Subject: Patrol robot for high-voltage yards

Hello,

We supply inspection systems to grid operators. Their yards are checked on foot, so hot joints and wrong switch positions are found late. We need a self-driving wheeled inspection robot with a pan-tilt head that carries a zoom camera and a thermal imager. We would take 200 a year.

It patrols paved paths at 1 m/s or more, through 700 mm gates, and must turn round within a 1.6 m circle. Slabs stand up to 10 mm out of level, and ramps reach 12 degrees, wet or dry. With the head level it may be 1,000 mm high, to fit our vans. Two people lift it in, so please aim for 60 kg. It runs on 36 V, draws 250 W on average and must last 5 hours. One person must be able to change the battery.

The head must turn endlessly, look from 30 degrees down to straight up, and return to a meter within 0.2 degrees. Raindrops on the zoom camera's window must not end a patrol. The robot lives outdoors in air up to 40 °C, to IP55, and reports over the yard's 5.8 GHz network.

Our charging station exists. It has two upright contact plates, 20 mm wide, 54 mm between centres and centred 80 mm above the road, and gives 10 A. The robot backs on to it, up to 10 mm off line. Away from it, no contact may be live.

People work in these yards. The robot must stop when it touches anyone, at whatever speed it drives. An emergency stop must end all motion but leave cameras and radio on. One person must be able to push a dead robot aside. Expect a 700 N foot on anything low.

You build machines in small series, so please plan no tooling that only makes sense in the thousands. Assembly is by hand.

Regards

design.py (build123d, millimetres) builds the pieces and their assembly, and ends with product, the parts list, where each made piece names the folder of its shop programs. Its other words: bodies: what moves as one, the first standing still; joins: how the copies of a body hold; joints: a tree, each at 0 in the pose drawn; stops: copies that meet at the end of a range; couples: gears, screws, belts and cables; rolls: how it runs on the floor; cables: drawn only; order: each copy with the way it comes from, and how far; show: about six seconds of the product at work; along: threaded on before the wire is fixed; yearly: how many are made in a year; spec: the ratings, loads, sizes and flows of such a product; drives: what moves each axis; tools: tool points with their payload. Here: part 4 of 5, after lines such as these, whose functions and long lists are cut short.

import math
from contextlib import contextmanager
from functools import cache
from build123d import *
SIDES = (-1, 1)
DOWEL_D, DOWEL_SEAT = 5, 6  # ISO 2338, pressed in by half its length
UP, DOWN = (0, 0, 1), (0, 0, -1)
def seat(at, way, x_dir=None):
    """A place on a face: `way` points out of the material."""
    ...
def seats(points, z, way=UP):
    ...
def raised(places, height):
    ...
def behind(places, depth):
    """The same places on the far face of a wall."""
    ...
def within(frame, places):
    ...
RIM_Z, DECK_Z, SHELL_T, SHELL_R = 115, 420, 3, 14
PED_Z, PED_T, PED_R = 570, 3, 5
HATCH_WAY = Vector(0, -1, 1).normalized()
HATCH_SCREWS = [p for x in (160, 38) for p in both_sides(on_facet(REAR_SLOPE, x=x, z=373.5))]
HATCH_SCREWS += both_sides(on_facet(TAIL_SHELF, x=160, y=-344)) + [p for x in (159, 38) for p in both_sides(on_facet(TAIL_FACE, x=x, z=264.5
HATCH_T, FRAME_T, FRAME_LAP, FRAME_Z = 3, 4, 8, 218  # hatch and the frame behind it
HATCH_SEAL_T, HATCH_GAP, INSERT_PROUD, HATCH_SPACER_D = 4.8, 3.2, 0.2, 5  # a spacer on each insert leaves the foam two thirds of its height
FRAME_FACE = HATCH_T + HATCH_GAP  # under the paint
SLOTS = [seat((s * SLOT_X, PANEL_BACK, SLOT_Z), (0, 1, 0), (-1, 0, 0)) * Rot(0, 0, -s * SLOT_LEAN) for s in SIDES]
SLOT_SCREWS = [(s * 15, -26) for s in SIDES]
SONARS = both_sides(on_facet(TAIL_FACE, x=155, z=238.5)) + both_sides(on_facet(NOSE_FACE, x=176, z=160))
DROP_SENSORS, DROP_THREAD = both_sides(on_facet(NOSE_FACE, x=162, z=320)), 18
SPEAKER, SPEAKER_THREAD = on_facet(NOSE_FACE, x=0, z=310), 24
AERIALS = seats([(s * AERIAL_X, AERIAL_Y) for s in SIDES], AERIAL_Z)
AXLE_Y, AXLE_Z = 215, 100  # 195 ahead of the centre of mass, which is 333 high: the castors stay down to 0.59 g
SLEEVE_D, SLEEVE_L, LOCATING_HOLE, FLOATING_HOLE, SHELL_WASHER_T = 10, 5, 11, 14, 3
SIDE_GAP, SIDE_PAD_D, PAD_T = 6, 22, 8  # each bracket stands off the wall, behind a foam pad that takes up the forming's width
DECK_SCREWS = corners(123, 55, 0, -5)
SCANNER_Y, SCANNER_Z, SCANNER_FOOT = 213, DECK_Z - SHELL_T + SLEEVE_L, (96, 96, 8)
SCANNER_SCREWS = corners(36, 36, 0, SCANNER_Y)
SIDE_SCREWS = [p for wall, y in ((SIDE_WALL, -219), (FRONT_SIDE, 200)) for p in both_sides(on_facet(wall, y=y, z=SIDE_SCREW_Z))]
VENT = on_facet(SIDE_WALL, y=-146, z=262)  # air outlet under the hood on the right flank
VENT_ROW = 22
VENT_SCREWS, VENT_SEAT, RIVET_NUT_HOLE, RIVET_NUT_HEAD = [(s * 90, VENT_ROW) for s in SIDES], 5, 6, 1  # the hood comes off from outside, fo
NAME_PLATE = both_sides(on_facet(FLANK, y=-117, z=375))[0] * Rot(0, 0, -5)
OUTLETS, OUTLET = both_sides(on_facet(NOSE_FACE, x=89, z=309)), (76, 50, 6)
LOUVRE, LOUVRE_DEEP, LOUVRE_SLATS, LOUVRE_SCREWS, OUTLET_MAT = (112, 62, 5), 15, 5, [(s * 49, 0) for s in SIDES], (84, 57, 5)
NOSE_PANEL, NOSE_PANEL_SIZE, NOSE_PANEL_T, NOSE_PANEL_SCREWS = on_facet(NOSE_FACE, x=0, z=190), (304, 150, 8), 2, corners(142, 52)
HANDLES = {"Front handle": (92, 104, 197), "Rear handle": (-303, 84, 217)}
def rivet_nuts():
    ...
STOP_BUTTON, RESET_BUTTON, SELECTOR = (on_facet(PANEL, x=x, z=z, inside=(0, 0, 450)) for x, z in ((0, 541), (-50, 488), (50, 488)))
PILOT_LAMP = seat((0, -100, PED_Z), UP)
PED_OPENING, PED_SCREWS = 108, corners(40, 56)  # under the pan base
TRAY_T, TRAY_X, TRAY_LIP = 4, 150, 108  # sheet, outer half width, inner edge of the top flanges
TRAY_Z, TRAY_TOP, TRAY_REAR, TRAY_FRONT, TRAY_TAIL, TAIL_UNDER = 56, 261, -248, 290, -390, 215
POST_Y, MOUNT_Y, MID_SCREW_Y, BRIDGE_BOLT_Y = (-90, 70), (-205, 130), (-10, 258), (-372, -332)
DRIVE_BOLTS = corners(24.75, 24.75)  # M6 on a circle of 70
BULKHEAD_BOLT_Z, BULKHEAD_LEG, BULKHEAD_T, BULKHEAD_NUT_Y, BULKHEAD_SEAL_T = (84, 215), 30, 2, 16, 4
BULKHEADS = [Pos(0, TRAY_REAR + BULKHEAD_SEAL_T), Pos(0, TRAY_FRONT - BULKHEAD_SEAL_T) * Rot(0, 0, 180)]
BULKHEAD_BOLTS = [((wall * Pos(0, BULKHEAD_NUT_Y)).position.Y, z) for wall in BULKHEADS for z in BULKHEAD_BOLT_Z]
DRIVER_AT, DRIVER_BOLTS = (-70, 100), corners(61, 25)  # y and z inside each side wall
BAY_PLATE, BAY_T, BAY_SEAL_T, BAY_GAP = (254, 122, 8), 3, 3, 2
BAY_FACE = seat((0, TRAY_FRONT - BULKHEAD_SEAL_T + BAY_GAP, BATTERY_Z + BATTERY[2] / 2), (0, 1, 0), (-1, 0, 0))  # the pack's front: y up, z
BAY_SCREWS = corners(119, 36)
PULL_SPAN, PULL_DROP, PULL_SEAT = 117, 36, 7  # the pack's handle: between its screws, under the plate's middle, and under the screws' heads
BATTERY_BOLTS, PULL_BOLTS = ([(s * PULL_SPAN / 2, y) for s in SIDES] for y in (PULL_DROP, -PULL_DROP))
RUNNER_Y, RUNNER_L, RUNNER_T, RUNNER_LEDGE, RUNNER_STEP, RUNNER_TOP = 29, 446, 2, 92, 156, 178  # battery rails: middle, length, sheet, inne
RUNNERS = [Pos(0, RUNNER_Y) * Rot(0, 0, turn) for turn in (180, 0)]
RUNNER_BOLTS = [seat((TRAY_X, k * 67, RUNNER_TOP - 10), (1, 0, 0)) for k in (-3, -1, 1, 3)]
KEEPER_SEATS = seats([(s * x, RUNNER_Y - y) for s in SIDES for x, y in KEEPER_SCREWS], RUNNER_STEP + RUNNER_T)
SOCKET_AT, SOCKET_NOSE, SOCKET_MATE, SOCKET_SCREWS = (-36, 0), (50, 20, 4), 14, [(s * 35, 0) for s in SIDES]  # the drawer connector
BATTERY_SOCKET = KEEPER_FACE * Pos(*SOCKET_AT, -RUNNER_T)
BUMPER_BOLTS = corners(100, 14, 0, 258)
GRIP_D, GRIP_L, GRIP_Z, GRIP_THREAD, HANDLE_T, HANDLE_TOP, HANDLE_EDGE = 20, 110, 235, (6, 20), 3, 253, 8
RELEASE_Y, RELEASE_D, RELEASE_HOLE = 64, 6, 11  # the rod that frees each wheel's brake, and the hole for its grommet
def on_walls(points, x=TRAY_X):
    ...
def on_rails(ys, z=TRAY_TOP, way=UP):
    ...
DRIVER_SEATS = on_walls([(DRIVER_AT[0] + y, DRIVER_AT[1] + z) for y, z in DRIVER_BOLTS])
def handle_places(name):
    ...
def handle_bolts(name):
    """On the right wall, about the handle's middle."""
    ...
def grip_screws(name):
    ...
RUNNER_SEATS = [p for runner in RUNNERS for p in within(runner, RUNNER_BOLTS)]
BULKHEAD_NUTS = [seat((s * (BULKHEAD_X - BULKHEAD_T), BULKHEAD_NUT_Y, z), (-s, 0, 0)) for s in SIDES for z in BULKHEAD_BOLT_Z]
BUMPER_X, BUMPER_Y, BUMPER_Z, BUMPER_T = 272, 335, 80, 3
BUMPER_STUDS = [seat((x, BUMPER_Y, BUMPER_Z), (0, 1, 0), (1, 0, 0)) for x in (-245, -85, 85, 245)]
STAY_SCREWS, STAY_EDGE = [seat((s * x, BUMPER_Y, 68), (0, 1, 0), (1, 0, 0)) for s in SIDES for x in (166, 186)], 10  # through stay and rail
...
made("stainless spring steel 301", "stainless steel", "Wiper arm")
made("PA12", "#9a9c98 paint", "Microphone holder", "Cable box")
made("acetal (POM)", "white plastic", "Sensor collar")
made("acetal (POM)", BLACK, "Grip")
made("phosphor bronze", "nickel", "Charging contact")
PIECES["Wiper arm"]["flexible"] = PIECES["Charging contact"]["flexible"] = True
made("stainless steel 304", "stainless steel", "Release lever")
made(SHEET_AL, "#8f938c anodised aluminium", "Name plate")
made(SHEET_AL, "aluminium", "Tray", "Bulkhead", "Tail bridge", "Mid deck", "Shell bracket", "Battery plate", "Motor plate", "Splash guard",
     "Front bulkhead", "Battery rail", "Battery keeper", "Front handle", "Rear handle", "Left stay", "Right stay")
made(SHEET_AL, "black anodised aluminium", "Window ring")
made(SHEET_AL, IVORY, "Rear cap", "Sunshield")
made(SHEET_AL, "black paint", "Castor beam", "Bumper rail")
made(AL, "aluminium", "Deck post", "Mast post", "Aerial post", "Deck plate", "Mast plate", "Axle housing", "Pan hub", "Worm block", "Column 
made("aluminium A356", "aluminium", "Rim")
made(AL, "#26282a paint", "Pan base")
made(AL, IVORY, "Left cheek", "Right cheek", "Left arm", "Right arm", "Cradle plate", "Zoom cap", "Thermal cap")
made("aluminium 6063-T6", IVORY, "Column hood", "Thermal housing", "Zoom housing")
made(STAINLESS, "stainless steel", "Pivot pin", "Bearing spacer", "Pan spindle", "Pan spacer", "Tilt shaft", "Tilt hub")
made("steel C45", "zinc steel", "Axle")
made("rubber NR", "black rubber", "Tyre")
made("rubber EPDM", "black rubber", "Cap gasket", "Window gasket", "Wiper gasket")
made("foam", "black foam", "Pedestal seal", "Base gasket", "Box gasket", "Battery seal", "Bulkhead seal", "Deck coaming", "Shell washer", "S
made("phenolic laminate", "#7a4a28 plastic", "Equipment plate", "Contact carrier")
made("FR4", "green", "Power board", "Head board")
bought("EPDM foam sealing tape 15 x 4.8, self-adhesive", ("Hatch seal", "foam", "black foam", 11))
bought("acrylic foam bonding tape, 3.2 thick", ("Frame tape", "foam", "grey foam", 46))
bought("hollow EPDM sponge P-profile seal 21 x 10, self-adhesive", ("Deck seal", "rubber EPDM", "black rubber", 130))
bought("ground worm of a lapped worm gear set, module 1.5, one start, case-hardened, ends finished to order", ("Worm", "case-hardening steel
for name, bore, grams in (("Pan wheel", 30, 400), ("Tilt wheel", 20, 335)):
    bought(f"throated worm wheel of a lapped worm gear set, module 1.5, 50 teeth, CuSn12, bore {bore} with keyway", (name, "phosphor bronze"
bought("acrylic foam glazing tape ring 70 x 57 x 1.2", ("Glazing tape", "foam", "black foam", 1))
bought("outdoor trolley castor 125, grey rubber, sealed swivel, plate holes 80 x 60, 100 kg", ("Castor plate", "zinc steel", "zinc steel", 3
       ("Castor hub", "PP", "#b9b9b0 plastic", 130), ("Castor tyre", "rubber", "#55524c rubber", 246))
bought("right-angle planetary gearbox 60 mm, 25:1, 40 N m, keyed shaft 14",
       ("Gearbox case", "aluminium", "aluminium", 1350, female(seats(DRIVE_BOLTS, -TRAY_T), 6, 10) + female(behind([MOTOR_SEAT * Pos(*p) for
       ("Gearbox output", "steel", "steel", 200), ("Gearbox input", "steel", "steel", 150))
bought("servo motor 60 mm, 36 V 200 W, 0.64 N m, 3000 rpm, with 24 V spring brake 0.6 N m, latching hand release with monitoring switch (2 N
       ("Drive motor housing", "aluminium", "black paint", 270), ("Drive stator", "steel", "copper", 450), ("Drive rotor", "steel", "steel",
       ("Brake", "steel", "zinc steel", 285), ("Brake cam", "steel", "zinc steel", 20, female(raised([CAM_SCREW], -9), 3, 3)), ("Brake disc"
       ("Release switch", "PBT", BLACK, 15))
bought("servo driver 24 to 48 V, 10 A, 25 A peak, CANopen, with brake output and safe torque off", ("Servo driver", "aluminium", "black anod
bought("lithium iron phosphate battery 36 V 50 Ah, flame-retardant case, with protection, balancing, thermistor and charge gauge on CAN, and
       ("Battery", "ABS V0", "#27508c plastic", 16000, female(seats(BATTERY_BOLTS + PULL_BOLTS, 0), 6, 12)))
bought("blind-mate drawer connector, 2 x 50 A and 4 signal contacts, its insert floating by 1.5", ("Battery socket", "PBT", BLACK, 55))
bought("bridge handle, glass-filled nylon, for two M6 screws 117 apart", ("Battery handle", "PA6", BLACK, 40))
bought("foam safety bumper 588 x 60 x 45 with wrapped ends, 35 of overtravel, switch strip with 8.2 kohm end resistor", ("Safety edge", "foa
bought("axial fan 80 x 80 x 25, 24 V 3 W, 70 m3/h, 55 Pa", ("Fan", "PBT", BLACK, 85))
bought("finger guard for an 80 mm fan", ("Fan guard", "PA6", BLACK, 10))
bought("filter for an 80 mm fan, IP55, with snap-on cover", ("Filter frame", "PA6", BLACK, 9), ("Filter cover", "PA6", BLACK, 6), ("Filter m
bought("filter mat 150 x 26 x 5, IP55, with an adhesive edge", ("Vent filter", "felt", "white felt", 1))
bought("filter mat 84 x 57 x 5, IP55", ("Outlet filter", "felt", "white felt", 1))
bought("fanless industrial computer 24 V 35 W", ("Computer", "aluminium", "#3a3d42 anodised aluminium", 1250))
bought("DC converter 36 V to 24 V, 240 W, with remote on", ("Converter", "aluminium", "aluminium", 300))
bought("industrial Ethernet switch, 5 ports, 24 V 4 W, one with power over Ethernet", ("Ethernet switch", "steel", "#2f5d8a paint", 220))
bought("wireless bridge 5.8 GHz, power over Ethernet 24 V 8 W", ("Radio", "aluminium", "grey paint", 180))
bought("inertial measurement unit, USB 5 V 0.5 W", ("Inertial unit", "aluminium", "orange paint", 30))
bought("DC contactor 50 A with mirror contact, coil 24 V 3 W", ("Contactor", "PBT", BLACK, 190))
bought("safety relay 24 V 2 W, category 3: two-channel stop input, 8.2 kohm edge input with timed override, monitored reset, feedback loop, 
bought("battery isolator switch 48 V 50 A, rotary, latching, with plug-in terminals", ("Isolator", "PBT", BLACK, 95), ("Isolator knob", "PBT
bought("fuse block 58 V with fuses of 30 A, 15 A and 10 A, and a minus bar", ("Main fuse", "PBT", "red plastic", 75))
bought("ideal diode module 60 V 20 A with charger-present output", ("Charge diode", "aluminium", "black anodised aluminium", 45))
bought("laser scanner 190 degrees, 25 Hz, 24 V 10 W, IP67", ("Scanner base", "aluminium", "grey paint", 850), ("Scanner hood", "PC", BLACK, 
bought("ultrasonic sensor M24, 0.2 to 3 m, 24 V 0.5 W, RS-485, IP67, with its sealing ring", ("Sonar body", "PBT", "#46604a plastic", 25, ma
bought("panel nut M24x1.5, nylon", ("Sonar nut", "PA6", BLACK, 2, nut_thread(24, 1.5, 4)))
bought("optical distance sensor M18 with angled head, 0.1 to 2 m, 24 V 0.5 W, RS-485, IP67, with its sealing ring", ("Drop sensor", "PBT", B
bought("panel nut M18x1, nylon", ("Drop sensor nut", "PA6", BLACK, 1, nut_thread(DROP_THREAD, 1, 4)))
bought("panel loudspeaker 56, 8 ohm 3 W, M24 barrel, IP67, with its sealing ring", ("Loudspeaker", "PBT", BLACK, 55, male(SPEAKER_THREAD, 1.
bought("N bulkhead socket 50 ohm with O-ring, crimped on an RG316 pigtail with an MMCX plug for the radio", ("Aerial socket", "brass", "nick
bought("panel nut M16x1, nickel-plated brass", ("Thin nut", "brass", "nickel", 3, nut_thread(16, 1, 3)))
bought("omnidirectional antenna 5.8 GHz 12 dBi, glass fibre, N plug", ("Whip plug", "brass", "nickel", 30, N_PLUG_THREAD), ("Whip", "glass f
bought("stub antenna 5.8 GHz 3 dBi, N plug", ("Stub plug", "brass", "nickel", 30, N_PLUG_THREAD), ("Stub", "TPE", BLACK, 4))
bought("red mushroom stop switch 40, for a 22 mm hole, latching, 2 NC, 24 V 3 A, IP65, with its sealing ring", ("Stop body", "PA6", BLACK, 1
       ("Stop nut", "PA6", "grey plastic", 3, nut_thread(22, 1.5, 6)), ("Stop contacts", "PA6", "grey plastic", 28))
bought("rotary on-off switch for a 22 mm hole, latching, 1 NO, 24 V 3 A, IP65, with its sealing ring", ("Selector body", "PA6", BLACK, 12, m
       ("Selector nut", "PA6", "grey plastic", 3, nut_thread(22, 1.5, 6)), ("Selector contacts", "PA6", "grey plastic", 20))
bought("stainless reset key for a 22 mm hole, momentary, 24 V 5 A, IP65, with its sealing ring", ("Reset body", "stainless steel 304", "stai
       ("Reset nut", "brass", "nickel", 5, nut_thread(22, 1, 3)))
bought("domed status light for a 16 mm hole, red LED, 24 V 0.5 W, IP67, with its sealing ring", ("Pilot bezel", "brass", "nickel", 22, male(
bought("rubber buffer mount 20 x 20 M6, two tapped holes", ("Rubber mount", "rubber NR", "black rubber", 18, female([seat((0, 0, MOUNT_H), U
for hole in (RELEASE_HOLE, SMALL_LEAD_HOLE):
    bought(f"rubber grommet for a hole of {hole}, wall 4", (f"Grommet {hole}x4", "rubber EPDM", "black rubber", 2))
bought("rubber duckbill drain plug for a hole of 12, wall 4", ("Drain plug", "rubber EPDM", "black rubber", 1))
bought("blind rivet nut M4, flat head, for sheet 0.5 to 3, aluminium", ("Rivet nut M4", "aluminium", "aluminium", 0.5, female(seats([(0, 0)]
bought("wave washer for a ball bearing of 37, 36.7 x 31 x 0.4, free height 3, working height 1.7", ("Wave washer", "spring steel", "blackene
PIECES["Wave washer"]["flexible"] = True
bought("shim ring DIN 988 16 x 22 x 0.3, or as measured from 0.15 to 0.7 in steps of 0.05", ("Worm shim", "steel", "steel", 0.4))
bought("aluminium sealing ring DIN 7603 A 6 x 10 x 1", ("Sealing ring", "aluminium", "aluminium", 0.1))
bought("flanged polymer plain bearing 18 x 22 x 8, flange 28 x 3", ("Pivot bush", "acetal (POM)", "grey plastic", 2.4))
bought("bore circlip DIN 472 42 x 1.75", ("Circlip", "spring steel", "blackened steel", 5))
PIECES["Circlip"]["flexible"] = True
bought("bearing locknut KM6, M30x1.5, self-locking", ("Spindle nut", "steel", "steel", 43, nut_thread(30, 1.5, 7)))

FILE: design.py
bought("NEMA stepper motor 17, 42 x 48, D shaft 5, 0.55 N m, 1.7 A, with 24 V spring brake 0.25 N m", ("Stepper case", "steel", "black paint", 390, female(seats(MOTOR_SCREWS, 0), 3, 4.5)), ("Stepper rotor", "steel", "steel", 90))
bought("timing pulley GT2, 20 teeth, 10 mm belt, bore 5", ("Small pulley", "aluminium", "aluminium", 7, female([seat((0, 7.5, PULLEY_HUB / 2), (0, 1, 0))], 3, 5)))
bought("timing pulley GT2, 40 teeth, 10 mm belt, bore 8", ("Large pulley", "aluminium", "aluminium", 20, female([seat((0, 9, PULLEY_HUB / 2), (0, 1, 0))], 4, 5)))
bought("timing belt round-tooth 2 mm, 10 wide, endless, 158 long, 79 teeth", ("Belt", "rubber", "black rubber", 2))
PIECES["Belt"]["flexible"] = True
bought("magnetic encoder ring and reader 51, absolute 18 bit, 5 V", ("Pan encoder ring", "steel", "blackened steel", 80), ("Tilt encoder ring", "steel", "blackened steel", 100), ("Encoder reader", "zinc", "zinc", 25))
bought("capsule slip ring 22 mm, 4 x 5 A, a CAN pair and 100 Mbit Ethernet", ("Slip ring", "PA6", BLACK, 30), ("Slip ring rotor", "PA6", BLACK, 8))
bought("thermal gap pad 25 x 25 x 9, very soft silicone, 3 W/mK, insulating, adhesive on one side", ("Thermal pad", "silicone", "grey silicone", 16))
bought("slotted optical limit switch 5 V", ("Limit switch", "PC", BLACK, 4))
bought("cable gland M12x1.5, 3 to 6.5 mm, IP68", ("Gland", "PA6", BLACK, 5, male(12, 1.5, -8, 0)))
bought("gland locknut M12x1.5", ("Gland nut", "PA6", BLACK, 1, nut_thread(12, 1.5, 3)))
bought("pressure-equalising vent M12x1.5, PTFE membrane, IP68, with its O-ring", ("Breather", "PA6", BLACK, 3, male(12, 1.5, -8, 0)))
bought("M12 panel socket with right-angle plug, 12 pins, IP67", ("Elbow plug", "PA6", BLACK, 30, male(12, 1.5, -9, 0)))
CAMERA_THREADS = female([seat((x, -MODULE_H / 2, z - MODULE_Z), (0, -1, 0)) for x, z in MODULE_SCREWS], 3, 8)
bought("zoom camera module 1080p, 30x, 12 V 5 W", ("Zoom camera", "aluminium", "black paint", 290, CAMERA_THREADS))
bought("thermal imager core 640 x 480 with motor-focus lens, 12 V 4 W", ("Thermal camera", "aluminium", "black anodised aluminium", 330, CAMERA_THREADS))
bought("network video encoder with two-port Ethernet switch, audio input, switched outputs and 12 V supply, 24 V 3 W", ("Video encoder", "aluminium", "#2e6b3c paint", 50))
bought("foil heater 24 V 5 W with thermostat and thermal fuse, self-adhesive", ("Heater", "silicone", "orange silicone", 3))
bought("silica gel pack 10 g, self-adhesive", ("Desiccant", "felt", "white felt", 10))
bought("optical window 70 x 3, coated glass", ("Glass window", "glass", "clear", 29))
bought("infrared window 70 x 3, germanium, 7.5 to 14 um", ("Germanium window", "glass", "#2b2438 plastic", 61))
bought("sealed wiper servo 24 V 3 W, 0.5 N m, IP67, with a shaft seal in its boss", ("Wiper drive", "aluminium", "black anodised aluminium", 62, female(seats([(x, y - WIPER_Y) for x, y in WIPER_SCREWS], 0), 3, 7)),
       ("Wiper shaft", "stainless steel 304", "stainless steel", 6, female(seats([(0, 0)], WIPER_NOSE + 7), 3, 7)))
bought("wiper blade rubber, 68 long", ("Wiper blade", "rubber EPDM", "black rubber", 2))
bought("outdoor microphone 12 V 0.3 W, IP66", ("Microphone", "aluminium", "#8d908e paint", 90), ("Microphone plug", "TPE", BLACK, 12))
bought("LED spot lamp 24 V 6 W, IP67", ("Lamp body", "aluminium", "#2a2230 anodised aluminium", 130, female(seats([(x, y - LAMP_Y) for x, y in LAMP_SCREWS], 0, DOWN), 4, 10)), ("Lamp lens", "PC", "clear", 3))
bought("air temperature and humidity sensor 12 V 0.1 W", ("Air sensor", "PC", "white plastic", 15, female(seats([(0, 0)], 0), 4, 8)))
PIECES["Aerial post"]["threads"] = female(seats([(0, 0)], AERIAL_POST_L), AERIAL_THREAD[0], AERIAL_THREAD[2], AERIAL_THREAD[1]) + female(seats(AERIAL_SCREWS, 0, DOWN), 4, 9)
PIECES["Dowel"] = {"bought": "ISO2338 5x12"}
bought(f"stainless hinge pin for plastics {BLADE_PIN} x {BLADE_PIN_L}, one end knurled", ("Blade pin", "stainless steel 304", "stainless steel", 0.9))  # drawn without its knurl
PIECES["Insert M3"] = {"bought": "INSERT M3x4"}
PIECES["Washer M10"] = {"bought": "ISO7089 M10"}
bought("large washer M5, 5.3 x 20 x 1.5", ("Washer M5", "stainless steel 304", "stainless steel", 3.5))
bought("heavy washer DIN 7349 M12, 13 x 30 x 6", ("Washer M12", "stainless steel 304", "stainless steel", 27))
for m in CLINCH:
    PIECES[f"Clinch nut M{m}"] = {"bought": f"CLINCH M{m}"}
for m in (4, 8, 10, 12):
    PIECES[f"Locknut M{m}"] = {"bought": f"ISO10511 M{m}"}
bought("parallel key DIN 6885 A 6 x 6 x 22", ("Key 6x22", "steel C45", "steel", 6))
bought("parallel key DIN 6885 AB 6 x 6 x 12, stainless", ("End key", "stainless steel 304", "stainless steel", 3))
for m, length in ((3, 3), (3, 13), (3, 20), (3, 25), (4, 6), (5, 2), (5, 5), (5, 11)):
    bought(f"aluminium round spacer M{m} x {length}, plain", (f"Spacer {m}x{length}", "aluminium", "aluminium", round(0.006 * m * m * length, 1)))
for length in (8, 10):
    bought(f"hexagon standoff M3 x {length}, male and female", (f"Standoff 3x{length}", "brass", "nickel", 2, male(3, 0.5, -6, 0) + female(seats([(0, 0)], length), 3, 6)))
for size, grams in (("25x47x7", 18), ("20x35x7", 10), ("80x100x10", 55)):
    bought(f"rotary shaft seal {size.replace('x', ' x ')}, type A, nbr", (f"Lip seal {size}", "rubber NBR", "black rubber", grams))
for size in ("608", "6004"):
    PIECES[f"Inner ring {size}"], PIECES[f"Outer ring {size}"] = {"bought": f"BEARING {size}"}, {"bought": f"BEARING {size}"}
for size, grams in (("6904", 38), ("6908", 112)):
    bought("sealed ball bearing {} 2RS, {} x {} x {}".format(size, *BEARINGS[size]), (f"Inner ring {size}", "bearing steel 100Cr6", "steel", round(0.3 * grams)), (f"Outer ring {size}", "bearing steel 100Cr6", "steel", round(0.7 * grams)))


# ---------------------------------------------------------------- where each copy goes, in the order of assembly
# Screws in metal are set with medium thread-locker, which also seals those that pass a wall. It isn't drawn
# The metal seams of mid deck, axle housings, bumper stays, handles, battery rails, column and cradle are bedded in non-setting sealant. It isn't drawn
def put(name, place, body="frame"):
    """Lists one more copy and gives its name."""
    PLACES.setdefault(name, []).append(place)
    copy = f"{name}-{len(PLACES[name])}"
    BODIES.setdefault(body, []).append(copy)
    return copy


def way(place, local=UP):
    return [round(v, 5) for v in (place * Pos(*local)).position - place.position]


def step(copies, side, travel):
    ORDER[-1].append({"put": list(copies), "from": list(side), "travel": travel})


def fit(name, places, body="frame", travel=30, local=UP, join=None):
    """Copies that come in along their own axes; `join` is the copy that holds them, and how."""
    places = places if isinstance(places, list) else [places]
    copies = [put(name, place, body) for place in places]
    for side in dict.fromkeys(tuple(way(place, local)) for place in places):
        step([copy for copy, place in zip(copies, places) if tuple(way(place, local)) == side], side, travel)
    JOINS.extend([copy, *join] for copy in copies if join)
    return copies[0]


def together(place, parts, travel=30, local=UP):
    """The parts of one bought unit: each is a name, or a name, its body and its place on the unit."""
    parts = [(p, "frame") if isinstance(p, str) else p for p in parts]
    copies = [put(p[0], place * p[2] if len(p) > 2 else place, p[1]) for p in parts]
    step(copies, way(place, local), travel)
    return copies


SCREW_KINDS = {"Cap": "ISO4762", "Button": "ISO7380", "Countersunk": "ISO10642", "Set": "ISO4026"}


def screws(kind, m, length, places, body="frame", then=None):
    """`then` is the rest of the way out, for screws that go in from inside."""
    name = f"{kind} screw M{m}x{length}"
    PIECES[name] = {"bought": f"{SCREW_KINDS[kind]} M{m}x{length}", "finish": "#6f7072 stainless steel"}
    fit(name, places, body, length + 4)
    if then:
        ORDER[-1][-1] = {"put": ORDER[-1][-1]["put"], "path": [way(places[0], (0, 0, length + 4)), *then]}


def clinch(m, places, sheet, body="frame"):
    fit(f"Clinch nut M{m}", places, body, 6, join=(sheet, "press"))


def bearing(size, place, shaft_body, housing, housing_body, travel, local=UP, held="glue"):
    """Outer rings slide into their seats with retaining compound, unless they are pressed or float."""
    inner, outer = together(place, [(f"Inner ring {size}", shaft_body), (f"Outer ring {size}", housing_body)], travel, local)
    JOINS.extend([[outer, housing, held]] if held else [])
    return inner


def dowels(places, plate):
    fit("Dowel", raised(places, -DOWEL_SEAT), "column", 15, join=(plate, "press"))


def press(shaft, *copies):
    JOINS.extend([copy, shaft, "press"] for copy in copies)


@contextmanager
def aside(name, side, travel):
    """What is built on the bench and then goes in as one."""
    ORDER.append([])
    yield
    steps = ORDER.pop()
    ORDER[-1].append({"group": name, "steps": steps})
    ORDER[-1].append({"put": [f"@{name}"], "from": list(side), "travel": travel} if travel else {"put": [f"@{name}"], "path": side})


HERE = Location()
LEFT_RIGHT = ("left", "right")
JOINTS, COUPLES, DRIVEN = [], [], []


def hinge(name, on, place, **more):
    JOINTS.append({"name": name, "type": "hinge", "on": on, "moves": more.pop("moves", name), "at": list(place.position), "axis": way(place), **more})


def build_wheel_drive(side, frame):
    wheel, rotor, outward = f"{side} wheel", f"{side} rotor", way(frame)
    motor, release = seat((frame * MOTOR_SEAT).position, (0, 1, 0), (-1, 0, 0)), f"{side} brake release"
    cam = seat((motor.position.X, RELEASE_Y, AXLE_Z), outward, UP)
    with aside(f"{side} gear motor", [[-36 * outward[0], 0, 0], [0, 300, 0]], None):
        _, output, gear_input = together(frame, ["Gearbox case", ("Gearbox output", wheel), ("Gearbox input", rotor, frame.inverse() * motor)])
        sockets = Rot(0, 0, 90 * outward[0])  # they face the wall, clear of the battery
        _, stator, shaft, brake, brake_cam, *_ = together(motor, [("Drive motor housing", "frame", sockets), "Drive stator", ("Drive rotor", rotor), ("Brake", "frame", Rot(0, 0, 90 + 90 * outward[0])),
                                                                  ("Brake cam", release, motor.inverse() * cam), ("Release switch", "frame", motor.inverse() * cam),
                                                                  ("Brake disc", rotor), ("Drive encoder", "frame", sockets)], 40, DOWN)
        screws("Cap", 5, 16, behind([motor * Pos(*p) for p in MOTOR_BOLTS], 7))
    with aside(f"{side} axle unit", outward, 40):
        case = fit("Axle housing", frame)
        inner = bearing("6004", frame * Pos(0, 0, INNER_BEARING), wheel, case, "frame", 60)
        fit("Bearing spacer", frame * Pos(0, 0, INNER_BEARING + 12), wheel, 45)
        outer = bearing("6004", frame * Pos(0, 0, OUTER_BEARING), wheel, case, "frame", 35)
        fit("Circlip", frame * Pos(0, 0, OUTER_BEARING + 12), travel=20, join=(case, "snap"))
        axle = fit("Axle", frame, wheel, 145, DOWN)
        press(axle, inner, outer)
        fit("Bearing spacer", frame * Pos(0, 0, OUTER_BEARING + 12), wheel, 70)  # the seal runs on it
        fit("Lip seal 25x47x7", behind([frame], -80), travel=65, local=DOWN, join=(case, "press"))
        fit("Key 6x22", frame * key_seat(WHEEL_KEY_Z, WHEEL_KEY_L)[0], wheel, 10, join=(axle, "press"))
    screws("Cap", 6, 20, within(frame, seats(DRIVE_BOLTS, HOUSING_FLANGE)))
    fit("Release lever", cam, release, RELEASE_END)
    screws("Button", 3, 12, [cam * CAM_SCREW], release)
    hinge(release, "frame", seat(cam.position, (1, 0, 0)), range=[0, 90], holds_by=[brake_cam, brake])
    hinge(wheel, "frame", seat(frame.position, (-1, 0, 0)))
    hinge(rotor, "frame", motor)
    COUPLES.append({"follows": rotor, "drive": wheel, "ratio": GEAR_RATIO, "between": [gear_input, output], "unit": True})
    # 0.64 N m x 25 x 0.9; three times that at peak; 105 rpm is 1.1 m/s.
    # Both brakes give 2 x 0.6 x 25 / 0.9 / 0.1 = 333 N, 0.49 g: they hold it on 15 degrees, and don't lift the castors going down that ramp.
    # Grip is the nearer limit. Straight up 15 degrees the tyres need a friction of 0.50, straight down 0.32, and 15 degrees askew 0.71; they have 0.8 dry and 0.55 wet.
    # On every heading they hold to 12 degrees dry and 10 wet, so a steeper ramp is taken straight: there the inertial unit bars turns.
    DRIVEN.append({"joint": wheel, "by": [stator, shaft], "rated": 14, "peak": 40, "speed": 630, "brake": True})


def build_wheel(side, frame):
    wheel = f"{side} wheel"
    with aside(wheel, way(frame), 70):
        rim = fit("Rim", frame, wheel)
        tyre = fit("Tyre", frame * Pos(0, 0, TYRE_Z), wheel, 60, join=(rim, "glue"))
    fit("Washer M12", frame * Pos(0, 0, HUB_END), wheel)
    fit("Locknut M12", frame * Pos(0, 0, HUB_END + WASHER[12][2]), wheel)
    return tyre


def build_castors():
    with aside("tail bridge", (0, -1, 0), 130):
        bridge = fit("Tail bridge", HERE)
        clinch(6, on_rails(BRIDGE_BOLT_Y, TRAY_TOP - TRAY_T - BRIDGE_T, DOWN), bridge)
        clinch(5, within(DOCK, seats(CARRIER_SCREWS, -BRIDGE_T, DOWN)), bridge)
        fit("Grommet 14x4", BRIDGE_LEADS, travel=12, join=(bridge, "snap"))
    screws("Button", 6, 16, on_rails(BRIDGE_BOLT_Y, MID_TOP))
    with aside("castor beam", DOWN, 80):
        beam = fit("Castor beam", HERE, "beam")
        fit("Pivot bush", BEAM_BUSHES, "beam", 12, join=(beam, "press"))
        fit("Pivot pin", behind(BRIDGE_FACES[:1], BRIDGE_T), travel=120, local=DOWN)
        for side, s in zip(LEFT_RIGHT, SIDES):
            top, turned = Pos(s * CASTOR_X, CASTOR_Y, CASTOR_H), Rot(0, 0, 90 + CASTOR_TURN)
            fork, wheel = f"{side} swivel", f"{side} castor wheel"
            together(top, [("Castor plate", "beam"), ("Castor fork", fork, turned), ("Castor hub", wheel, turned * CASTOR_AXLE), ("Castor tyre", wheel, turned * CASTOR_AXLE)], 30, DOWN)
            bolts = within(top, seats(CASTOR_BOLTS, BEAM_T))
            screws("Button", 8, 20, bolts, "beam")
            for nut, (x, _) in zip(behind(bolts, BEAM_T + CASTOR_SHEET), CASTOR_BOLTS):
                ORDER[-1].append({"put": [put("Locknut M8", nut, "beam")], "path": [[0, 0, -16], [x, 0, 0], [0, 0, -160]]})
            hinge(fork, "beam", top)
            hinge(wheel, fork, top * turned * CASTOR_AXLE)
    fit("Washer M10", BRIDGE_FACES, travel=20)
    screws("Cap", 10, 140, raised(BRIDGE_FACES[:1], WASHER[10][2]))
    fit("Locknut M10", raised(BRIDGE_FACES[1:], WASHER[10][2]), travel=20)
    with aside("charging contacts", way(DOCK), 30):
        fit("Contact carrier", DOCK)
        fit("Charging contact", LEAVES)
        bolts = [p for leaf in LEAVES for p in within(leaf, seats(LEAF_SCREWS, LEAF_T))]
        screws("Button", 4, 14, bolts)
        fit("Locknut M4", behind(bolts, LEAF_T + CARRIER_T), travel=12)
    screws("Button", 5, 12, within(DOCK, seats(CARRIER_SCREWS, CARRIER_T)))
    JOINTS.insert(0, {"name": "beam", "type": "hinge", "on": "frame", "moves": "beam", "at": [0, CASTOR_Y, PIVOT_Z], "axis": [0, 1, 0], "range": [-ROCK, ROCK], "holds_by": "load"})  # the ground moves it


def build_mid_deck():
    with aside("mid deck", UP, 60):
        deck = fit("Mid deck", HERE)
        clinch(3, unit_seats(BEHIND_HATCH, TRAY_TOP, DOWN), deck)
        clinch(4, within(SPLASH_GUARD, seats(GUARD_SCREWS, MID_T)), deck)
        fit("Splash guard", SPLASH_GUARD, local=DOWN)
        screws("Button", 4, 8, within(SPLASH_GUARD, seats(GUARD_SCREWS, -GUARD_T, DOWN)))
        for k, place in enumerate(BRACKETS, 1):
            with aside(f"bracket {k}", DOWN, 20):
                bracket = fit("Shell bracket", place)
                clinch(5, behind([place * side_screw()], SHELL_T + SIDE_GAP + BRACKET_T), bracket)
                fit("Side pad", raised([place * side_screw()], -SHELL_T - (SIDE_GAP + PAD_T) / 2), join=(bracket, "glue"))
                clinch(4, behind(within(place, BRACKET_SCREWS), BRACKET_T), bracket)
            screws("Button", 4, 8, raised(within(place, BRACKET_SCREWS), MID_T))
        bolts = [fan * Pos(*p) for fan in FANS for p in FAN_SCREWS]
        fit("Fan", FANS)
        fit("Fan guard", raised(FANS, 25))
        for place in behind(FANS, MID_T):
            together(place, ["Filter frame", "Filter mat", "Filter cover"])
        screws("Button", 4, 40, raised(bolts, 25 + 3))
        fit("Locknut M4", behind(bolts, MID_T + 3), travel=12)
        for side, foot, top in zip(LEFT_RIGHT, AERIAL_FEET, AERIALS):
            with aside(f"{side} aerial post", UP, 30):
                stem = fit("Aerial post", foot)
                fit("Aerial seal", raised([foot], AERIAL_SHOULDER + (AERIAL_GAP - PAD_T) / 2), join=(stem, "glue"))
                fit("Aerial socket", top)
        screws("Button", 4, 10, behind(AERIAL_SEATS, MID_T))
        fit("Deck seal", HERE, travel=50, join=(deck, "glue"))
    screws("Button", 5, 10, on_rails(MID_SCREW_Y, MID_TOP))
    fit("Deck post", on_rails(POST_Y, MID_TOP))
    screws("Cap", 8, 20, on_rails(POST_Y, TRAY_TOP - TRAY_T, DOWN))
    fit("Rubber mount", on_rails(MOUNT_Y, MID_TOP))
    screws("Button", 6, 12, on_rails(MOUNT_Y, TRAY_TOP - TRAY_T, DOWN), then=[[0, 0, -30], [0, 500, 0]])


def build_handles():
    for name in HANDLES:
        for side, place in zip(LEFT_RIGHT, handle_places(name)):
            ends = within(place, grip_screws(name))
            with aside(f"{side} {name.lower()}", way(place, (1, 0, 0)), 30):
                clinch(5, raised(within(place, handle_bolts(name)), HANDLE_T), fit(name, place))
                fit("Grip", behind(ends[:1], HANDLE_T), local=way(behind(ends[:1], 0)[0].inverse()))
                screws("Button", 6, 20, ends)
            way_in = [way(place, (-60, 0, 0)), [0, 0, 300 if place.position.Y > TRAY_REAR else -300]]  # through the mid deck's opening, or from under the tail
            screws("Button", 5, 10, behind(within(place, handle_bolts(name)), TRAY_T), then=way_in)


def build_battery_rails():
    with aside("battery rails", (0, 1, 0), 520):
        for runner, screwed in zip(RUNNERS, (KEEPER_SEATS[:2], KEEPER_SEATS[2:])):
            rail = fit("Battery rail", runner)
            clinch(5, behind(within(runner, RUNNER_BOLTS), TRAY_T + RUNNER_T), rail)
            clinch(4, behind(screwed, 2 * RUNNER_T), rail)
        with aside("battery keeper", UP, 30):
            clinch(4, within(BATTERY_SOCKET, seats(SOCKET_SCREWS, RUNNER_T)), fit("Battery keeper", HERE))
            fit("Battery socket", BATTERY_SOCKET, local=DOWN)
            screws("Button", 4, 8, within(BATTERY_SOCKET, seats(SOCKET_SCREWS, -SOCKET_FLANGE, DOWN)))
        screws("Button", 4, 8, KEEPER_SEATS)
    screws("Button", 5, 10, RUNNER_SEATS)


def build_battery():
    with aside("battery", way(BAY_FACE), 560):
        fit("Battery", BAY_FACE)
        with aside("battery plate", way(BAY_FACE), 30):
            plate = fit("Battery plate", BAY_FACE)
            fit("Battery seal", raised([BAY_FACE], -BAY_SEAL_T), local=DOWN, join=(plate, "glue"))
            fit("Spacer 5x2", within(BAY_FACE, seats(BAY_SCREWS, 0, DOWN)), travel=8)
        screws("Button", 6, 12, within(BAY_FACE, seats(BATTERY_BOLTS, BAY_T)))
        fit("Battery handle", BAY_FACE * Pos(0, -PULL_DROP, BAY_T))
        screws("Cap", 6, 20, within(BAY_FACE, seats(PULL_BOLTS, BAY_T + PULL_SEAT)))
    screws("Button", 5, 10, within(BAY_FACE, seats(BAY_SCREWS, BAY_T)))
    fit("Nose panel", raised([NOSE_PANEL], RIVET_NUT_HEAD))
    screws("Button", 4, 14, within(NOSE_PANEL, seats(NOSE_PANEL_SCREWS, RIVET_NUT_HEAD + NOSE_PANEL_T)))

def build_chassis():
    tray = fit("Tray", HERE)
    clinch(5, on_rails(MID_SCREW_Y, TRAY_TOP - TRAY_T, DOWN), tray)
    clinch(6, seats(BUMPER_BOLTS, TRAY_Z + TRAY_T), tray)
    fit(f"Grommet {RELEASE_HOLE}x4", on_walls([(RELEASE_Y, AXLE_Z)]), travel=12, join=(tray, "snap"))
    build_mid_deck()
    fit("Drain plug", on_rails(POST_Y + MOUNT_Y, TRAY_Z, DOWN), travel=12, join=(tray, "snap"))
    for drive in zip(LEFT_RIGHT, DRIVES):
        build_wheel_drive(*drive)
    for s, place in zip(SIDES, behind(on_walls([DRIVER_AT]), TRAY_T)):  # they come in through the tray's open end
        ORDER[-1].append({"put": [put("Servo driver", place)], "path": [[-s * 60, 0, 0], [0, -400, 0]]})
    screws("Button", 4, 10, DRIVER_SEATS)
    build_battery_rails()
    for name, frame in zip(("Bulkhead", "Front bulkhead"), BULKHEADS):
        with aside(name.lower(), [way(frame, (0, -50, 0)), [0, 0, -210]], None):
            wall = fit(name, frame)
            clinch(6, within(frame, BULKHEAD_NUTS), wall)
            if name == "Front bulkhead":
                clinch(5, within(BAY_FACE, seats(BAY_SCREWS, -BAY_GAP - BULKHEAD_T, DOWN)), wall)
            fit("Bulkhead seal", frame, local=(0, -1, 0), join=(wall, "glue"))
    for s, name in zip(SIDES, ("Left stay", "Right stay")):
        fit(name, HERE, local=(s, 0, 0))
    for length, bolts in ((12, on_walls(BULKHEAD_BOLTS[:2])), (16, on_walls(BULKHEAD_BOLTS[2:], TRAY_X + BUMPER_T))):
        fit("Sealing ring", bolts, travel=8)
        screws("Button", 6, length, raised(bolts, 1))
    build_handles()
    tyres = [build_wheel(side, frame) for side, frame in zip(LEFT_RIGHT, DRIVES)]
    fit("Gland", MID_GLANDS, travel=12)
    fit("Gland nut", behind(MID_GLANDS, MID_T), travel=10)
    with aside("bumper", DOWN, 70):
        fit("Bumper rail", HERE)
        fit("Safety edge", HERE, travel=40, local=(0, 1, 0))
        screws("Button", 5, 10, behind(BUMPER_STUDS, BUMPER_T))
    screws("Button", 6, 12, seats(BUMPER_BOLTS, TRAY_Z - BUMPER_T, DOWN))
    screws("Button", 5, 12, behind(STAY_SCREWS, 2 * BUMPER_T))
    build_castors()
    with aside("equipment", UP, 150):
        fit("Equipment plate", Pos(0, 0, SHELF_Z))
        for name in ON_SHELF:
            fit(name, unit_place(name))
        screws("Button", 3, 10, unit_seats(ON_SHELF, SHELF_Z + EAR_T))
        board = Pos(0, POWER_BOARD_Y, SHELF_Z)
        fit("Standoff 3x10", within(board, seats(POWER_BOARD_HOLES, 0)), travel=10)
        fit("Power board", raised([board], STANDOFF_H))
        screws("Button", 3, 6, within(board, seats(POWER_BOARD_HOLES, STANDOFF_H + 1.6)))
    screws("Button", 6, 12, on_rails(MOUNT_Y, SHELF_Z))
    fit("Main fuse", unit_place("Main fuse"))
    switch, knob = together(unit_place("Isolator"), ["Isolator", ("Isolator knob", "isolator", ISOLATOR_KNOB)])
    screws("Button", 3, 8, unit_seats(BEHIND_HATCH, MID_TOP + EAR_T))
    hinge("isolator", "frame", unit_place("Isolator") * ISOLATOR_KNOB, range=[0, 90], holds_by=[knob, switch])
    with aside("mast", UP, 30):
        fit("Deck plate", Pos(0, 0, DECK_PLATE_Z))
        fit("Mast post", seats(UPPER_POSTS, DECK_PLATE_Z))
        screws("Cap", 8, 20, seats(UPPER_POSTS, DECK_PLATE_Z - PLATE_T, DOWN))
        with aside("mast top", UP, 30):
            top = fit("Mast plate", Pos(0, 0, MAST_Z))
            fit("Dowel", raised(MAST_DOWELS, -DOWEL_SEAT), travel=15, join=(top, "press"))
            fit("Head cleat", CLEATS)
            screws("Button", 6, 16, [p for cleat in CLEATS for p in within(cleat, seats(CLEAT_BOLTS, -PLATE_T, DOWN))])
        screws("Countersunk", 8, 20, seats(UPPER_POSTS, MAST_Z))
    screws("Countersunk", 8, 20, on_rails(POST_Y, DECK_PLATE_Z))
    return tyres


def build_covers():
    with aside("shell", UP, 500):
        shell = fit("Shell", HERE)
        with aside("hatch frame", -HATCH_WAY, 40):
            frame = fit("Hatch frame", HERE)
            JOINS.append([fit("Frame tape", HERE, travel=20, local=HATCH_WAY, join=(frame, "glue")), shell, "glue"])
            fit("Insert M3", raised(HATCH_SCREWS, INSERT_PROUD - FRAME_FACE), travel=8, join=(frame, "press"))
            fit("Hatch seal", HERE, travel=20, local=HATCH_WAY, join=(frame, "glue"))
            fit("Spacer 3x3", raised(HATCH_SCREWS, INSERT_PROUD - FRAME_FACE), travel=8)
        with aside("tail panel", (0, 1, 0), 40):
            panel = fit("Tail panel", HERE, join=(shell, "glue"))
            bosses = [slot * Pos(*p) for slot in SLOTS for p in SLOT_SCREWS]
            fit("Insert M3", bosses, travel=8, join=(panel, "press"))
            fit("Slot insert", SLOTS)
            screws("Button", 3, 8, raised(bosses, 3))
        fit("Vent filter", VENT * Pos(0, VENT_ROW), join=(shell, "glue"))
        fit("Rivet nut M4", rivet_nuts(), travel=15, join=(shell, "crimp"))
        fit("Name plate", NAME_PLATE, join=(shell, "glue"))
        fit("Sensor collar", SONARS)
        for place in SONARS:
            together(place, ["Sonar body", "Sonar face"], 45)
        fit("Loudspeaker", SPEAKER)
        fit("Sonar nut", behind(SONARS[:2], FRAME_FACE + FRAME_T) + behind(SONARS[2:] + [SPEAKER], SHELL_T))
        fit("Drop sensor", DROP_SENSORS)
        fit("Drop sensor nut", behind(DROP_SENSORS, SHELL_T), travel=20)
    proud = SLEEVE_L - SHELL_T
    for places, sleeve, length in ((seats(DECK_SCREWS, DECK_Z), SLEEVE_L, 16), (SIDE_SCREWS, SLEEVE_L + SIDE_GAP, 20)):
        fit(f"Spacer 5x{sleeve}", raised(places, proud - sleeve), travel=15)
        fit("Shell washer", raised(places, (proud - SHELL_WASHER_T) / 2), travel=10)
        fit("Washer M5", raised(places, proud), travel=10)
        screws("Button", 5, length, raised(places, proud + WASHER[5][2]))
    fit("Outlet filter", OUTLETS)
    fit("Louvre", OUTLETS)
    screws("Button", 4, 16, [p for outlet in OUTLETS for p in within(outlet, seats(LOUVRE_SCREWS, VENT_SEAT))])
    fit("Vent hood", VENT)
    screws("Button", 4, 16, within(VENT, seats(VENT_SCREWS, VENT_SEAT)))
    fit(f"Spacer 5x{SLEEVE_L}", seats(SCANNER_SCREWS, DECK_PLATE_Z), travel=15)
    fit("Scanner gasket", Pos(0, 0, DECK_Z + (proud - SHELL_WASHER_T) / 2))
    together(Pos(0, SCANNER_Y, SCANNER_Z), ["Scanner base", "Scanner hood"])
    screws("Cap", 5, 20, seats(SCANNER_SCREWS, SCANNER_Z + 6))
    fit("Pedestal seal", Pos(0, 0, DECK_Z), travel=190, join=(shell, "glue"))
    fit("Deck coaming", Pos(0, 0, DECK_Z), travel=190, join=(shell, "glue"))
    with aside("pedestal", UP, 190):
        fit("Pedestal", HERE)
        together(STOP_BUTTON, ["Stop body", ("Stop head", "stop button")])
        together(SELECTOR, ["Selector body", ("Selector handle", "selector")])
        together(RESET_BUTTON, ["Reset body", ("Reset button", "reset button")], 40)
        together(PILOT_LAMP, ["Pilot bezel", "Pilot lens"], 35)
        for name, place in (("Stop nut", STOP_BUTTON), ("Selector nut", SELECTOR), ("Reset nut", RESET_BUTTON), ("Thin nut", PILOT_LAMP)):
            fit(name, behind([place], PED_T), travel=32)
        fit("Stop contacts", STOP_BUTTON, local=DOWN)
        fit("Selector contacts", SELECTOR, local=DOWN)
    screws("Countersunk", 3, 8, seats(PED_SCREWS, PED_Z))
    fit("Base gasket", Pos(0, 0, (PED_Z + BASE_Z - BASE_GASKET_T) / 2))
    for name, place, travel in (("stop button", STOP_BUTTON, 5), ("reset button", RESET_BUTTON, 3)):
        JOINTS.append({"name": name, "type": "slide", "on": "frame", "moves": name, "at": list(place.position), "axis": way(place, DOWN), "range": [0, travel]})
    hinge("selector", "frame", SELECTOR, range=[0, 90])


def build_worm_drive(axis, frame, wheel, ratio, turned):
    worm_body, rotor_body = f"{axis} worm", f"{axis} rotor"
    line, lug, motor = frame * seat((0, 0, WORM_H), (1, 0, 0), (0, -1, 0)), frame * LUG_FACE, frame * MOTOR_FACE
    shaft = line * Rot(0, 0, turned)
    with aside(f"{axis} worm unit", way(frame, (0, 1, 0)), 40):
        block = fit("Worm block", frame, "column")
        far = bearing("608", line * Pos(0, 0, -LUG_OUT), worm_body, block, "column", 72, held="press")
        worm = fit("Worm", shaft, worm_body, 72)
        press(worm, far, bearing("608", line * Pos(0, 0, WORM_SHOULDER), worm_body, block, "column", 40, held="press"))
        fit("Worm shim", line * Pos(0, 0, LUG_OUT - SHIM_T), "column")
        fit("Motor plate", lug, "column", 35)
        screws("Button", 3, 8, within(lug, seats(MOTOR_PLATE_SCREWS, MOTOR_PLATE_T)), "column")
        large = fit("Large pulley", shaft * Pos(0, 0, PULLEY_X) * Rot(0, 0, -90), worm_body, 25)
        screws("Set", 4, 5, [shaft * seat((9 - WORM_FLAT[2], 0, PULLEY_X + PULLEY_HUB / 2), (1, 0, 0))], worm_body)
    screws("Cap", 4, 14, within(frame, seats(BLOCK_SCREWS, BLOCK_BASE)), "column")
    case, rotor = together(motor, [("Stepper case", "column"), ("Stepper rotor", rotor_body)], 28, DOWN)
    screws("Button", 3, 8, within(motor, seats(MOTOR_SCREWS, MOTOR_PLATE_T)), "column")
    hub = motor * Pos(0, 0, PULLEY_X - LUG_OUT)
    small = fit("Small pulley", hub, rotor_body, 20)
    screws("Set", 3, 5, [hub * seat((0, 7, PULLEY_HUB / 2), (0, 1, 0))], rotor_body)
    belt = put("Belt", lug * Pos(0, 0, PULLEY_X - LUG_OUT + PULLEY_HUB + 1.5 + BELT_W / 2) * Rot(0, 0, math.degrees(math.atan2(MOTOR_Z - WORM_H, MOTOR_Y))), "column")
    ORDER[-1].append({"put": [belt], "in_place": "wound"})  # it is laid over the pulleys before the motor is pushed back in its slots
    hinge(worm_body, "column", line)
    hinge(rotor_body, "column", motor)
    COUPLES.append({"follows": worm_body, "drive": axis, "ratio": ratio, "between": [worm, wheel]})
    COUPLES.append({"follows": rotor_body, "drive": worm_body, "between": [small, large], "belt": belt})
    # At 24 V and 1.6 A the motor gives 0.5 N m from rest, 0.36 at the tilt's 500 rpm and 0.2 at the pan's 1000 rpm; times 2 x 50 x 0.42.
    rated, speed = (8, 60) if axis == "pan" else (15, 30)
    DRIVEN.append({"joint": axis, "by": [case, rotor], "rated": rated, "peak": 21, "speed": speed, "brake": True})  # the motor's brake holds 0.25 x 100 = 25 N m


def build_column():
    hinge("pan", "frame", Pos(0, 0, BASE_TOP), moves="column")
    hinge("tilt", "column", SHAFT, moves="head", range=[limit - TILT_DRAWN for limit in TILT_RANGE])
    with aside("pan base", UP, 30):
        base, clocked = fit("Pan base", HERE), Rot(0, 0, -90)
        spindle = fit("Pan spindle", clocked, travel=65)
        screws("Countersunk", 5, 16, seats(SPINDLE_SCREWS, 585))
        foot = clocked * Pos(0, 0, SPINDLE["start"])
        together(foot, ["Slip ring", ("Slip ring rotor", "column")], 45, DOWN)
        screws("Button", 3, 8, within(foot, seats(RING_SCREWS, -2.4, DOWN)))
        fit("Lip seal 80x100x10", seat((0, 0, PAN_SEAL_Z + 10), DOWN), travel=80, local=DOWN, join=(base, "press"))
    screws("Button", 6, 20, on_flanks())
    with aside("pan hub", UP, 110):
        hub = fit("Pan hub", HERE, "column")
        lower = bearing("6908", Pos(0, 0, PAN_BEARING_Z[0]), "frame", hub, "column", 55)
        fit("Pan spacer", Pos(0, 0, PAN_BEARING_Z[0] + 12), travel=40)
        press(spindle, lower, bearing("6908", Pos(0, 0, PAN_BEARING_Z[1]), "frame", hub, "column", 20))
        floor = fit("Column floor", HERE, "column")
        dowels(within(PAN_UNIT, seats(BLOCK_DOWELS, 0)) + [p for s in SIDES for p in on_cheek(s, FLOOR_DOWELS, COLUMN_X)], floor)
        screws("Countersunk", 5, 20, seats(HUB_SCREWS, FLOOR_TOP), "column")
    fit("Key 6x22", clocked * PAN_KEY[0], travel=6, join=(spindle, "press"))
    top = FLOOR_TOP + WORM_H + WHEEL_END
    pan_wheel = fit("Pan wheel", clocked * Pos(0, 0, FLOOR_TOP + WORM_H), travel=60)
    fit("Pan encoder ring", Pos(0, 0, top))
    fit("Spindle nut", Pos(0, 0, top + 8))
    build_worm_drive("pan", PAN_UNIT, pan_wheel, -WHEEL_TEETH, 0)
    fit("Spacer 3x25", within(PAN_READER, seats(READER_SCREWS, 0)), "column")
    fit("Encoder reader", PAN_READER * Pos(0, 0, 25), "column")
    screws("Cap", 3, 40, within(PAN_READER, seats(READER_SCREWS, 31)), "column")
    # Each inner ring is pressed on by a tube that bears on it alone. The right cheek, with the wave washer in its seat, then slides over the outer ring by hand.
    # The lip seals go in last, over a fitting sleeve that covers the keyways.
    fixed, floating = on_cheek(-1, [(0, TILT_Z)], COLUMN_X + 1) + on_cheek(1, [(0, TILT_Z)], COLUMN_X + 1 - WAVE_WASHER[3])
    with aside("left cheek", [[-DOWEL_SEAT - 2, 0, 0], [0, 0, 160]], None):
        plate = fit("Left cheek", HERE, "column")
        dowels(within(TILT_UNIT, seats(BLOCK_DOWELS, 0)), plate)
        left = bearing("6904", fixed, "head", plate, "column", 15, DOWN)
        with aside("tilt shaft", (1, 0, 0), 60):
            shaft = fit("Tilt shaft", SHAFT, "head")
            fit("Key 6x22", SHAFT * key_seat(*SHAFT_KEYS[0])[0], "head", 10, join=(shaft, "press"))
            tilt_wheel = fit("Tilt wheel", SHAFT * Pos(0, 0, WHEEL_X), "head", 65, DOWN)
            fit("Tilt encoder ring", SHAFT * Pos(0, 0, RING_X), "head", 60, join=(shaft, "glue"))
            trip = SHAFT * Pos(0, 0, RING_X + 8)
            fit("Trip ring", trip, "head", 55)
            screws("Set", 4, 6, [trip * set_screw_seat(16, TRIP_SCREW_Z)], "head")
            press(shaft, left, bearing("6904", floating, "head", None, "column", 40, held=None))
        build_worm_drive("tilt", TILT_UNIT, tilt_wheel, WHEEL_TEETH, WHEEL_TEETH * TILT_DRAWN)
    screws("Cap", 5, 25, on_cheek(-1, FLOOR_BOLTS, COLUMN_X + CHEEK_T - 6), "column")
    with aside("right cheek", (1, 0, 0), 60):
        cheeks = plate, fit("Right cheek", HERE, "column")
        fit("Wave washer", raised([floating], BEARINGS["6904"][2]), "column", 15, DOWN)
        fit("Limit switch", LIMITS, "column")
        screws("Button", 3, 8, [p for frame in LIMITS for p in within(frame, seats(LIMIT_SCREWS, 2))], "column")
        fit("Standoff 3x8", within(HEAD_BOARD_SEAT, seats(HEAD_BOARD_HOLES, 0)), "column", 10)
        fit("Thermal pad", within(HEAD_BOARD_SEAT, seats(HEAD_DRIVERS.values(), (HEAD_BOARD_GAP - THERMAL_PAD[2]) / 2)), "column", 10, join=(cheeks[1], "glue"))
        fit("Head board", raised([HEAD_BOARD_SEAT], HEAD_BOARD_GAP), "column")
        screws("Button", 3, 6, within(HEAD_BOARD_SEAT, seats(HEAD_BOARD_HOLES, HEAD_BOARD_GAP + 1.6)), "column")
        fit("Spacer 3x13", within(TILT_READER, seats(READER_SCREWS, 0)), "column")
        fit("Encoder reader", TILT_READER * Pos(0, 0, 13), "column")
        screws("Cap", 3, 25, within(TILT_READER, seats(READER_SCREWS, 19)), "column")
    screws("Cap", 5, 25, on_cheek(1, FLOOR_BOLTS, COLUMN_X + CHEEK_T - 6), "column")
    for s, wall in zip(SIDES, cheeks):
        fit("Lip seal 20x35x7", behind(on_cheek(s, [(0, TILT_Z)]), 1), "column", 25, DOWN, (wall, "press"))
    fit("Column hood", HERE, "column", 200)
    screws("Button", 3, 10, HOOD_SCREWS, "column")
    for s in SIDES:
        screws("Cap", 4, 16, on_cheek(s, HOOD_BOSSES, COLUMN_X + CHEEK_T - 14), "column")
    for s, name in zip(SIDES, ("Left arm", "Right arm")):
        hub = SHAFT * Rot(90 - 90 * s, 0, 0) * Pos(0, 0, HUB_X)
        fit("End key", hub * key_seat(END_KEY_X - HUB_X, END_KEY_L)[0], "head", 10, join=(shaft, "glue"))  # its keyway is open, so it is set in retaining compound
        fit("Tilt hub", hub, "head")
        screws("Set", 4, 6, [hub * set_screw_seat(16, 9.5)], "head")
        fit(name, HEAD, "head", local=(s, 0, 0))
        screws("Button", 5, 12, within(HEAD, on_arm(s, ARM_SCREWS)), "head")
    screws("Button", STOP_M, 20, within(HEAD, on_arm(-1, [(0, -STOP_R)])), "head")
    fit("Box gasket", SHAFT * Pos(0, 0, SHAFT_END + (BOX_SET - BOX_GASKET_T) / 2), "head")
    with aside("cable box", (1, 0, 0), 20):
        fit("Cable box", BOX, "head")
        socket = BOX * Pos(*BOX_GLAND, BOX_Z[1])
        fit("Elbow plug", socket, "head")
        ORDER[-1].append({"put": [put("Gland nut", behind([socket], BOX_WALL + 2)[0], "head")], "path": [way(HEAD, (0, 0, -8)), [-30, 0, 0]]})
    screws("Cap", 3, 30, within(BOX, on_arm(1, BOX_SCREWS, SHAFT_END + BOX_DEEP - 4)), "head")


SLED = seat((0, SLED_Y, 0), (0, 1, 0), (-1, 0, 0))  # in a housing
FRONT_CAP = Pos(0, 0, CAN_L + GASKET_SET)


def build_camera(can, zoom):
    kind, sled, front = "Zoom" if zoom else "Thermal", can * SLED, can * FRONT_CAP
    glands = within(can, ZOOM_GLANDS if zoom else THERMAL_GLANDS)
    with aside(f"{kind.lower()} camera", way(HEAD), 30):
        fit(f"{kind} housing", can, "head")
        fit("Gland", glands, "head", 12)
        breather = can * on_bevel(BREATHER_Z, zoom)
        fit("Breather", breather, "head", 12)
        fit("Gland nut", behind(glands + [breather], CAN_WALL), "head", 10)
        with aside(f"{kind.lower()} sled", way(can), 300):
            plate = fit("Camera sled", sled, "head")
            fit("Spacer 3x20", within(sled, seats(MODULE_SCREWS, SLED_T)), "head")
            fit(f"{kind} camera", can * Pos(0, LENS_Y, MODULE_Z), "head", local=(0, 1, 0))
            screws("Countersunk", 3, 35, within(sled, seats(MODULE_SCREWS, 0, DOWN)), "head")
            fit("Video encoder", sled * Pos(0, 55, SLED_T), "head")
            screws("Button", 3, 10, within(sled, seats(ENCODER_SCREWS, SLED_T + 3)), "head")
            fit("Desiccant", sled * Pos(0, 137, SLED_T), "head", join=(plate, "glue"))
            fit("Heater", sled * Pos(0, 260, SLED_T), "head", local=(0, 1, 0), join=(plate, "glue"))
        screws("Button", 4, 8, within(sled, seats(SLED_SCREWS, -CAN_WALL, DOWN)), "head")
        fit("Cap gasket", can * Pos(0, 0, CAN_L - 0.15), "head")
        with aside(f"{kind.lower()} cap", way(can), 45):
            cap = fit(f"{kind} cap", front, "head")
            lens = front * Pos(0, LENS_Y, FRONT_T - PANE_T)
            if zoom:
                tape = fit("Glazing tape", raised([lens], -GASKET_SET), "head", join=(cap, "glue"))
                fit("Glass window", lens, "head", join=(tape, "glue"))
                pivot = front * Pos(0, WIPER_Y)
                parked = Rot(0, 0, -WIPER_SWING / 2)
                fit("Wiper gasket", raised([pivot], -(GASKET_SET + GASKET_T) / 2), "head", local=DOWN)
                drive = together(pivot * Pos(0, 0, -GASKET_SET), [("Wiper drive", "head"), ("Wiper shaft", "wiper", parked)], 25, DOWN)
                screws("Countersunk", 3, 14, within(front, seats(WIPER_SCREWS, FRONT_T)), "head")
                lever = pivot * parked * Pos(0, 0, FRONT_T + 3)
                fit("Wiper hub", lever, "wiper")
                with aside("wiper", way(can), 15):
                    holder = fit("Blade holder", lever, "blade")
                    fit("Wiper blade", lever, "blade", local=DOWN, join=(holder, "glue"))
                    fit("Wiper arm", raised([lever], WIPER_HUB_H), "wiper")
                    fit("Blade pin", raised([lever * BLADE_PIVOT], -BLADE_PIN_L / 2), "blade", join=(holder, "press"))
                screws("Button", 3, 16, raised([lever], WIPER_HUB_H + SPRING_T), "wiper")
                hinge("wiper", "head", pivot, range=[0, WIPER_SWING])
                hinge("blade", "wiper", lever * BLADE_PIVOT, range=[-2, 2], holds_by="load")  # the glass lines it up
                DRIVEN.append({"joint": "wiper", "by": drive, "rated": 0.5, "peak": 0.9, "speed": 120})
            else:
                fit("Window gasket", raised([lens], -(GASKET_SET + GASKET_T) / 2), "head")
                fit("Germanium window", lens, "head")
                fit("Window ring", front * Pos(0, LENS_Y, FRONT_T), "head")
                screws("Button", 3, 6, within(front * Pos(0, LENS_Y), seats(RETAINER_SCREWS, FRONT_T + 2)), "head")
        screws("Button", 3, 16, within(front, seats(CAP_SCREWS, FRONT_T)), "head")
        fit("Cap gasket", behind([can], -0.15), "head")
        fit("Rear cap", behind([can], GASKET_SET), "head")
        screws("Button", 3, 12, within(can, seats(CAP_SCREWS, -GASKET_SET - CAP_T, DOWN)), "head")


MIC_HOLDER = CANS[1] * seat((-CAN_W / 2, MIC_Y, MIC_Z), (-1, 0, 0), (0, 0, 1))
MIC = CANS[1] * Pos(-CAN_W / 2 - MIC_X, MIC_Y, MIC_Z)


def build_head():
    cradle = HEAD * Pos(0, 0, ARM_TOP - CRADLE_T)
    with aside("cameras", way(HEAD), 30):
        fit("Cradle plate", cradle, "head")
        together(cradle * Pos(0, LAMP_Y, CRADLE_T), [("Lamp body", "head"), ("Lamp lens", "head", seat((0, LAMP_L / 2 + 4, LAMP_H), (0, 1, 0)))])
        screws("Button", 4, 16, within(cradle, seats(LAMP_SCREWS, 0, DOWN)), "head")
        build_camera(CANS[0], False)
        build_camera(CANS[1], True)
        screws("Countersunk", 5, 20, within(cradle, seats(cradle_bolts(), 0, DOWN)), "head")
        holder = fit("Microphone holder", MIC_HOLDER, "head")
        screws("Button", 3, 10, raised(within(CANS[1], on_flat(-1, MIC_SCREWS)), MIC_FOOT_T), "head")
        mic, _ = together(MIC, [("Microphone", "head"), ("Microphone plug", "head")], 70, DOWN)
        JOINS.append([mic, holder, "glue"])
        fit("Spacer 4x6", within(HEAD, seats(SHIELD_SCREWS, SHIELD_Z - SHIELD_GAP)), "head")
        with aside("sunshield", way(HEAD), 90):
            fit("Sunshield", HEAD, "head")
            fit("Air sensor", HEAD * Pos(0, SHIELD_SCREW_MID, SHIELD_Z), "head", local=DOWN)
            screws("Button", 4, 8, within(HEAD, seats([(0, SHIELD_SCREW_MID)], SHIELD_Z + SHIELD_T)), "head")
        screws("Button", 4, 16, within(HEAD, seats(SHIELD_SCREWS, SHIELD_Z + SHIELD_T)), "head")
    for s in SIDES:
        screws("Button", 4, 20, within(HEAD, on_arm(s, CRADLE_SCREWS)), "head")


TYRES = build_chassis()
build_covers()
build_column()
build_head()
build_battery()
together(AERIALS[0], ["Stub plug", "Stub"])
together(AERIALS[1], ["Whip plug", "Whip"])
fit("Hatch", HERE, travel=170, local=(0, -1, 0))
screws("Button", 3, 10, raised(HATCH_SCREWS, 0.12))  # on the paint


# ---------------------------------------------------------------- cables
CABLES = []
POWER, SIGNAL, DATA = "#b8401c rubber", "black rubber", "#2f5d8a rubber"
HEADER_H = 7  # of the boards' connectors
DRIVER_PLUGS = {"motor": (18, 1, -14), "encoder": (30, 1, 0), "supply": (30, -1, 0), "can": (18, -1, 14)}  # in from the wall, at its front or rear end, and up from the driver's middle
RISER_X, RISER_Y = 95, {"supply": -224, "can": -214, "release": -206}  # where the drives' leads climb behind the battery

def cable(d, finish, *route):
    """A route is its corner points; a body's name stands before the points that it carries. Corners are bent to 3.2 diameters."""
    body, points = "frame", []
    for item in route:
        if isinstance(item, str):
            body = item
        else:
            points.append((body, Vector(item)))
    legs = [b - a for (_, a), (_, b) in zip(points, points[1:])]
    through = [(*points[0], legs[0])]
    for (body, corner), before, after in zip(points[1:], legs, legs[1:]):
        reach = 3.2 * d * math.tan(math.radians(before.get_angle(after)) / 2)
        through += [(body, corner - before.normalized() * reach, before), (body, corner + after.normalized() * reach, after)][:1 + (reach > 0.1)]
    through.append((*points[-1], legs[-1]))
    CABLES.append({"d": d, "finish": finish, "through": [[body, [round(v, 2) for v in at], [round(v, 4) for v in heading.normalized()]] for body, at, heading in through]})


def socket(unit, name):
    _, (_, _, height), _, sockets = UNITS[unit]
    return tuple((unit_place(unit) * Pos(*sockets[name], height + PLUG_H)).position)


def header(name):
    x, y = POWER_PLUGS[name]
    return x, y + POWER_BOARD_Y, SHELF_Z + STANDOFF_H + 1.6 + HEADER_H


def rise(point, z):
    """From a socket straight up to the height z."""
    return [point, (*point[:2], z)]


def drop(z, point):
    return rise(point, z)[::-1]


def along(place, *distances):
    return [(place * Pos(0, 0, z)).position for z in distances]


def seen_in(frame, *points):
    return [(frame * Pos(*p)).position for p in points]
